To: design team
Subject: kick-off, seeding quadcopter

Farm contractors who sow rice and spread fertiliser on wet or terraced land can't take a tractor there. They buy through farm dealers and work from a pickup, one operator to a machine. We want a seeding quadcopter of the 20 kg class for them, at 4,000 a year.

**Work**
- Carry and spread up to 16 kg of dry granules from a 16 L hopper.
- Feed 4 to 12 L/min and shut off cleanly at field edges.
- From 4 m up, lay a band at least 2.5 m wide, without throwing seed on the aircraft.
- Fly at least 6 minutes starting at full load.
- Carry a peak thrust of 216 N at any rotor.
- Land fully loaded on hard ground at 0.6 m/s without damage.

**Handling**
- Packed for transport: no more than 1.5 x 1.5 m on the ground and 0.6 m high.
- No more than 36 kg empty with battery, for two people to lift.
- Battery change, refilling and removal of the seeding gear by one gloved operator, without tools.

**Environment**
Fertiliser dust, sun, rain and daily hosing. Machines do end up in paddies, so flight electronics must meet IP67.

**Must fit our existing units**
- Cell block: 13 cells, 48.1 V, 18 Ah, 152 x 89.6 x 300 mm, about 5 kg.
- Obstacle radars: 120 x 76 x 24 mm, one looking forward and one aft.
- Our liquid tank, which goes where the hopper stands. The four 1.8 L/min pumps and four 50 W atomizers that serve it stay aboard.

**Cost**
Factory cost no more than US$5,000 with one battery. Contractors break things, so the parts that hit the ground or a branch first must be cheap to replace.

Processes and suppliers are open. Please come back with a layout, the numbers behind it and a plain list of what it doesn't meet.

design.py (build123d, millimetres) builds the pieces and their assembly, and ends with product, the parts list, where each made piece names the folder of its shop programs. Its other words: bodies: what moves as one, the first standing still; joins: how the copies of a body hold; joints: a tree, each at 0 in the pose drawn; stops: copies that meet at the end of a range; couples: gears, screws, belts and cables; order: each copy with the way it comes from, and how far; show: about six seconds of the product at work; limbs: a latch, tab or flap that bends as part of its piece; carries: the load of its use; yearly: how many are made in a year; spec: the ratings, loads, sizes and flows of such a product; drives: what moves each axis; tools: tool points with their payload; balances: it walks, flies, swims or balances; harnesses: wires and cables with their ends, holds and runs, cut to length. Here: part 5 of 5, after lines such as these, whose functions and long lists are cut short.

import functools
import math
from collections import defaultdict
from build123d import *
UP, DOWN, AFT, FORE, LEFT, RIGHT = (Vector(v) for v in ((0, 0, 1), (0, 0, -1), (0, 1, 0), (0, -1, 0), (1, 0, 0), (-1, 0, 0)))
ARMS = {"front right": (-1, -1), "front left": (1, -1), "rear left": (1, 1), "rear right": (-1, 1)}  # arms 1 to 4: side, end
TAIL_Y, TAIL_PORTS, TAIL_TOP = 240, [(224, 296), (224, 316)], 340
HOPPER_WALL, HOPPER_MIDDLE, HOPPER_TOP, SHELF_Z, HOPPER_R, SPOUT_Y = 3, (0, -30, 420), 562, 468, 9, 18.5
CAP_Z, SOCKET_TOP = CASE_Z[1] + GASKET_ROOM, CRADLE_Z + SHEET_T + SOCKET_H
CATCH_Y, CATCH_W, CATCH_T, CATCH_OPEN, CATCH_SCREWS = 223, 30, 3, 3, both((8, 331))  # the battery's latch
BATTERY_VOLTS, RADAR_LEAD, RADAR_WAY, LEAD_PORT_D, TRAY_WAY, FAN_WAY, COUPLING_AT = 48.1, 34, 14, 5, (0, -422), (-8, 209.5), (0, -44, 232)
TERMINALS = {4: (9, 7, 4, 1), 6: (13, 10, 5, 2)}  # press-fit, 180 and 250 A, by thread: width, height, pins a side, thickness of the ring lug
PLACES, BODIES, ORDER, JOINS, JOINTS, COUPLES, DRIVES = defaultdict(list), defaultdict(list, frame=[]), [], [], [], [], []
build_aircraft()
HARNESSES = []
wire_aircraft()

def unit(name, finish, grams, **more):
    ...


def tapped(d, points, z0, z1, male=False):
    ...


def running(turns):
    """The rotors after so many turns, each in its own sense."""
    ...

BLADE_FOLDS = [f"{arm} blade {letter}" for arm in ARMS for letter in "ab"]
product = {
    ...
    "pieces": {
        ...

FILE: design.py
        "Mount sleeve": unit("aluminium round spacer M5 x 10, plain, outside 10", "aluminium", 1.5, material="aluminium"),
        "Washer M5": {"bought": "ISO7089 M5", "finish": "stainless steel"},
        "Washer M6": {"bought": "ISO7089 M6", "finish": "stainless steel"},
        "Clamp spacer": unit("aluminium round spacer M4 x 15, plain, outside 8", "black anodised", 1.5, material="aluminium"),
        "Limiter": unit("aluminium round spacer M5 x 4, plain, outside 8", "aluminium", 0.3, material="aluminium"),
        "Bumper limiter": unit("aluminium round spacer M4 x 2.5, plain, outside 6", "aluminium", 0.1, material="aluminium"),
        "Standoff": {"bought": "STANDOFF M3x10"},
        "Terminal M4": unit("press-fit power terminal M4, 16 pins, 180 A, tinned brass", "steel", 4.8, material="brass", threads=tapped(4, [(0, 0)], TERMINALS[4][1], 1)),
        "Terminal M6": unit("press-fit power terminal M6, 25 pins, 250 A, tinned brass", "steel", 13.5, material="brass", threads=tapped(6, [(0, 0)], TERMINALS[6][1], 1)),
        "Thumb screw": unit("knurled shoulder thumb screw M5 x 7, shoulder 8 x 5, with locking patch, head 20 x 11.5", "stainless steel", 19, material="stainless steel", threads=tapped(5, [(0, 0)], 0, -7, True)),
        "Insert M5": {"bought": "INSERT M5x8"},
        "Clinch nut M3": {"bought": "CLINCH M3"},
        "Clinch nut M4": {"bought": "CLINCH M4"},
        "Clinch nut M5": {"bought": "CLINCH M5"},
        "Lock nut M4": {"bought": "ISO10511 M4"},
        "Lock nut M5": {"bought": "ISO7040 M5"},
        "Lock nut M6": {"bought": "ISO7040 M6"},
        "Tie mount": unit("self-adhesive cable tie mount 13 x 13, black", "black plastic", 0.3, material="PA6"),
        "Button screw M3x5": {"bought": "ISO7380 M3x5", "finish": "stainless steel"},
        "Button screw M3x6": {"bought": "ISO7380 M3x6", "finish": "stainless steel"},
        "Button screw M3x8": {"bought": "ISO7380 M3x8", "finish": "stainless steel"},
        "Button screw M3x12": {"bought": "ISO7380 M3x12", "finish": "stainless steel"},
        "Button screw M4x6": {"bought": "ISO7380 M4x6", "finish": "stainless steel"},
        "Button screw M4x8": {"bought": "ISO7380 M4x8", "finish": "stainless steel"},
        "Button screw M4x10": {"bought": "ISO7380 M4x10", "finish": "stainless steel"},
        "Button screw M4x12": {"bought": "ISO7380 M4x12", "finish": "stainless steel"},
        "Button screw M4x30": {"bought": "ISO7380 M4x30", "finish": "stainless steel"},
        "Button screw M5x10": {"bought": "ISO7380 M5x10", "finish": "stainless steel"},
        "Button screw M5x12": {"bought": "ISO7380 M5x12", "finish": "stainless steel"},
        "Button screw M5x20": {"bought": "ISO7380 M5x20", "finish": "stainless steel"},
        "Button screw M5x40": {"bought": "ISO7380 M5x40", "finish": "stainless steel"},
        "Cap screw M6x10": {"bought": "ISO4762 M6x10", "finish": "stainless steel"},
        "Cap screw M3x8": {"bought": "ISO4762 M3x8", "finish": "stainless steel"},
        "Cap screw M3x30": {"bought": "ISO4762 M3x30", "finish": "stainless steel"},
        "Cap screw M4x16": {"bought": "ISO4762 M4x16", "finish": "stainless steel"},
        "Cap screw M4x40": {"bought": "ISO4762 M4x40", "finish": "stainless steel"},
        "Cap screw M5x12": {"bought": "ISO4762 M5x12", "finish": "stainless steel"},
        "Cap screw M5x20": {"bought": "ISO4762 M5x20", "finish": "stainless steel"},
        "Cap screw M5x70": {"bought": "ISO4762 M5x70", "finish": "stainless steel"},
        "Cap screw M5x75": {"bought": "ISO4762 M5x75", "finish": "stainless steel"},
        "Tapping screw 2.9x6.5": {"bought": "TAPPING 2.9x6.5", "finish": "stainless steel"},
        "Tapping screw 2.9x9.5": {"bought": "TAPPING 2.9x9.5", "finish": "stainless steel"},
    },
    "bodies": BODIES,
    "joins": JOINS,
    "joints": JOINTS,
    "limbs": [{"name": "battery latch", "of": "Battery latch-1", "box": [[-CATCH_W, CATCH_Y - 20, TAIL_TOP], [CATCH_W, CATCH_Y + 20, CAP_Z + 50]], "at": [0, CATCH_Y - CATCH_T / 2, TAIL_TOP], "axis": RIGHT, "range": [0, CATCH_OPEN]}],
    "stops": [{"joint": "battery", "at": 0, "between": ["Battery foot-1", "Battery socket-1"]}],
    "couples": COUPLES,
    "drives": DRIVES,
    "harnesses": HARNESSES,
    "order": ORDER,
    "balances": True,
    "tools": [{"on": "Hopper-1", "at": HOPPER_MIDDLE, "payload_kg": 16}],
    "carries": [{"on": ["Hopper-1"], "newtons": 160}],
    "spec": {
        "grams": 28000,
        "volts": BATTERY_VOLTS,
        "loads": [{"on": f"Motor foot-{n}", "newtons": 216, "way": UP} for n in (2, 3)],  # a rotor's peak thrust of 22 kgf, on a front and a rear arm
    },
    "show": [
        {"move": dict.fromkeys(BLADE_FOLDS, 90), "seconds": 0.8},
        {"move": dict.fromkeys(BLADE_FOLDS, 0), "seconds": 0.8},
        {"move": {**running(1), **{f"{arm} {axis}": 720 for arm in ARMS for axis in ("atomizer", "pump")}, "blower": 720}, "seconds": 1.4},
        {"move": {**running(6), "blower": 5040, "metering wheel": 720}, "seconds": 3.5, "steady": True},
    ],
}
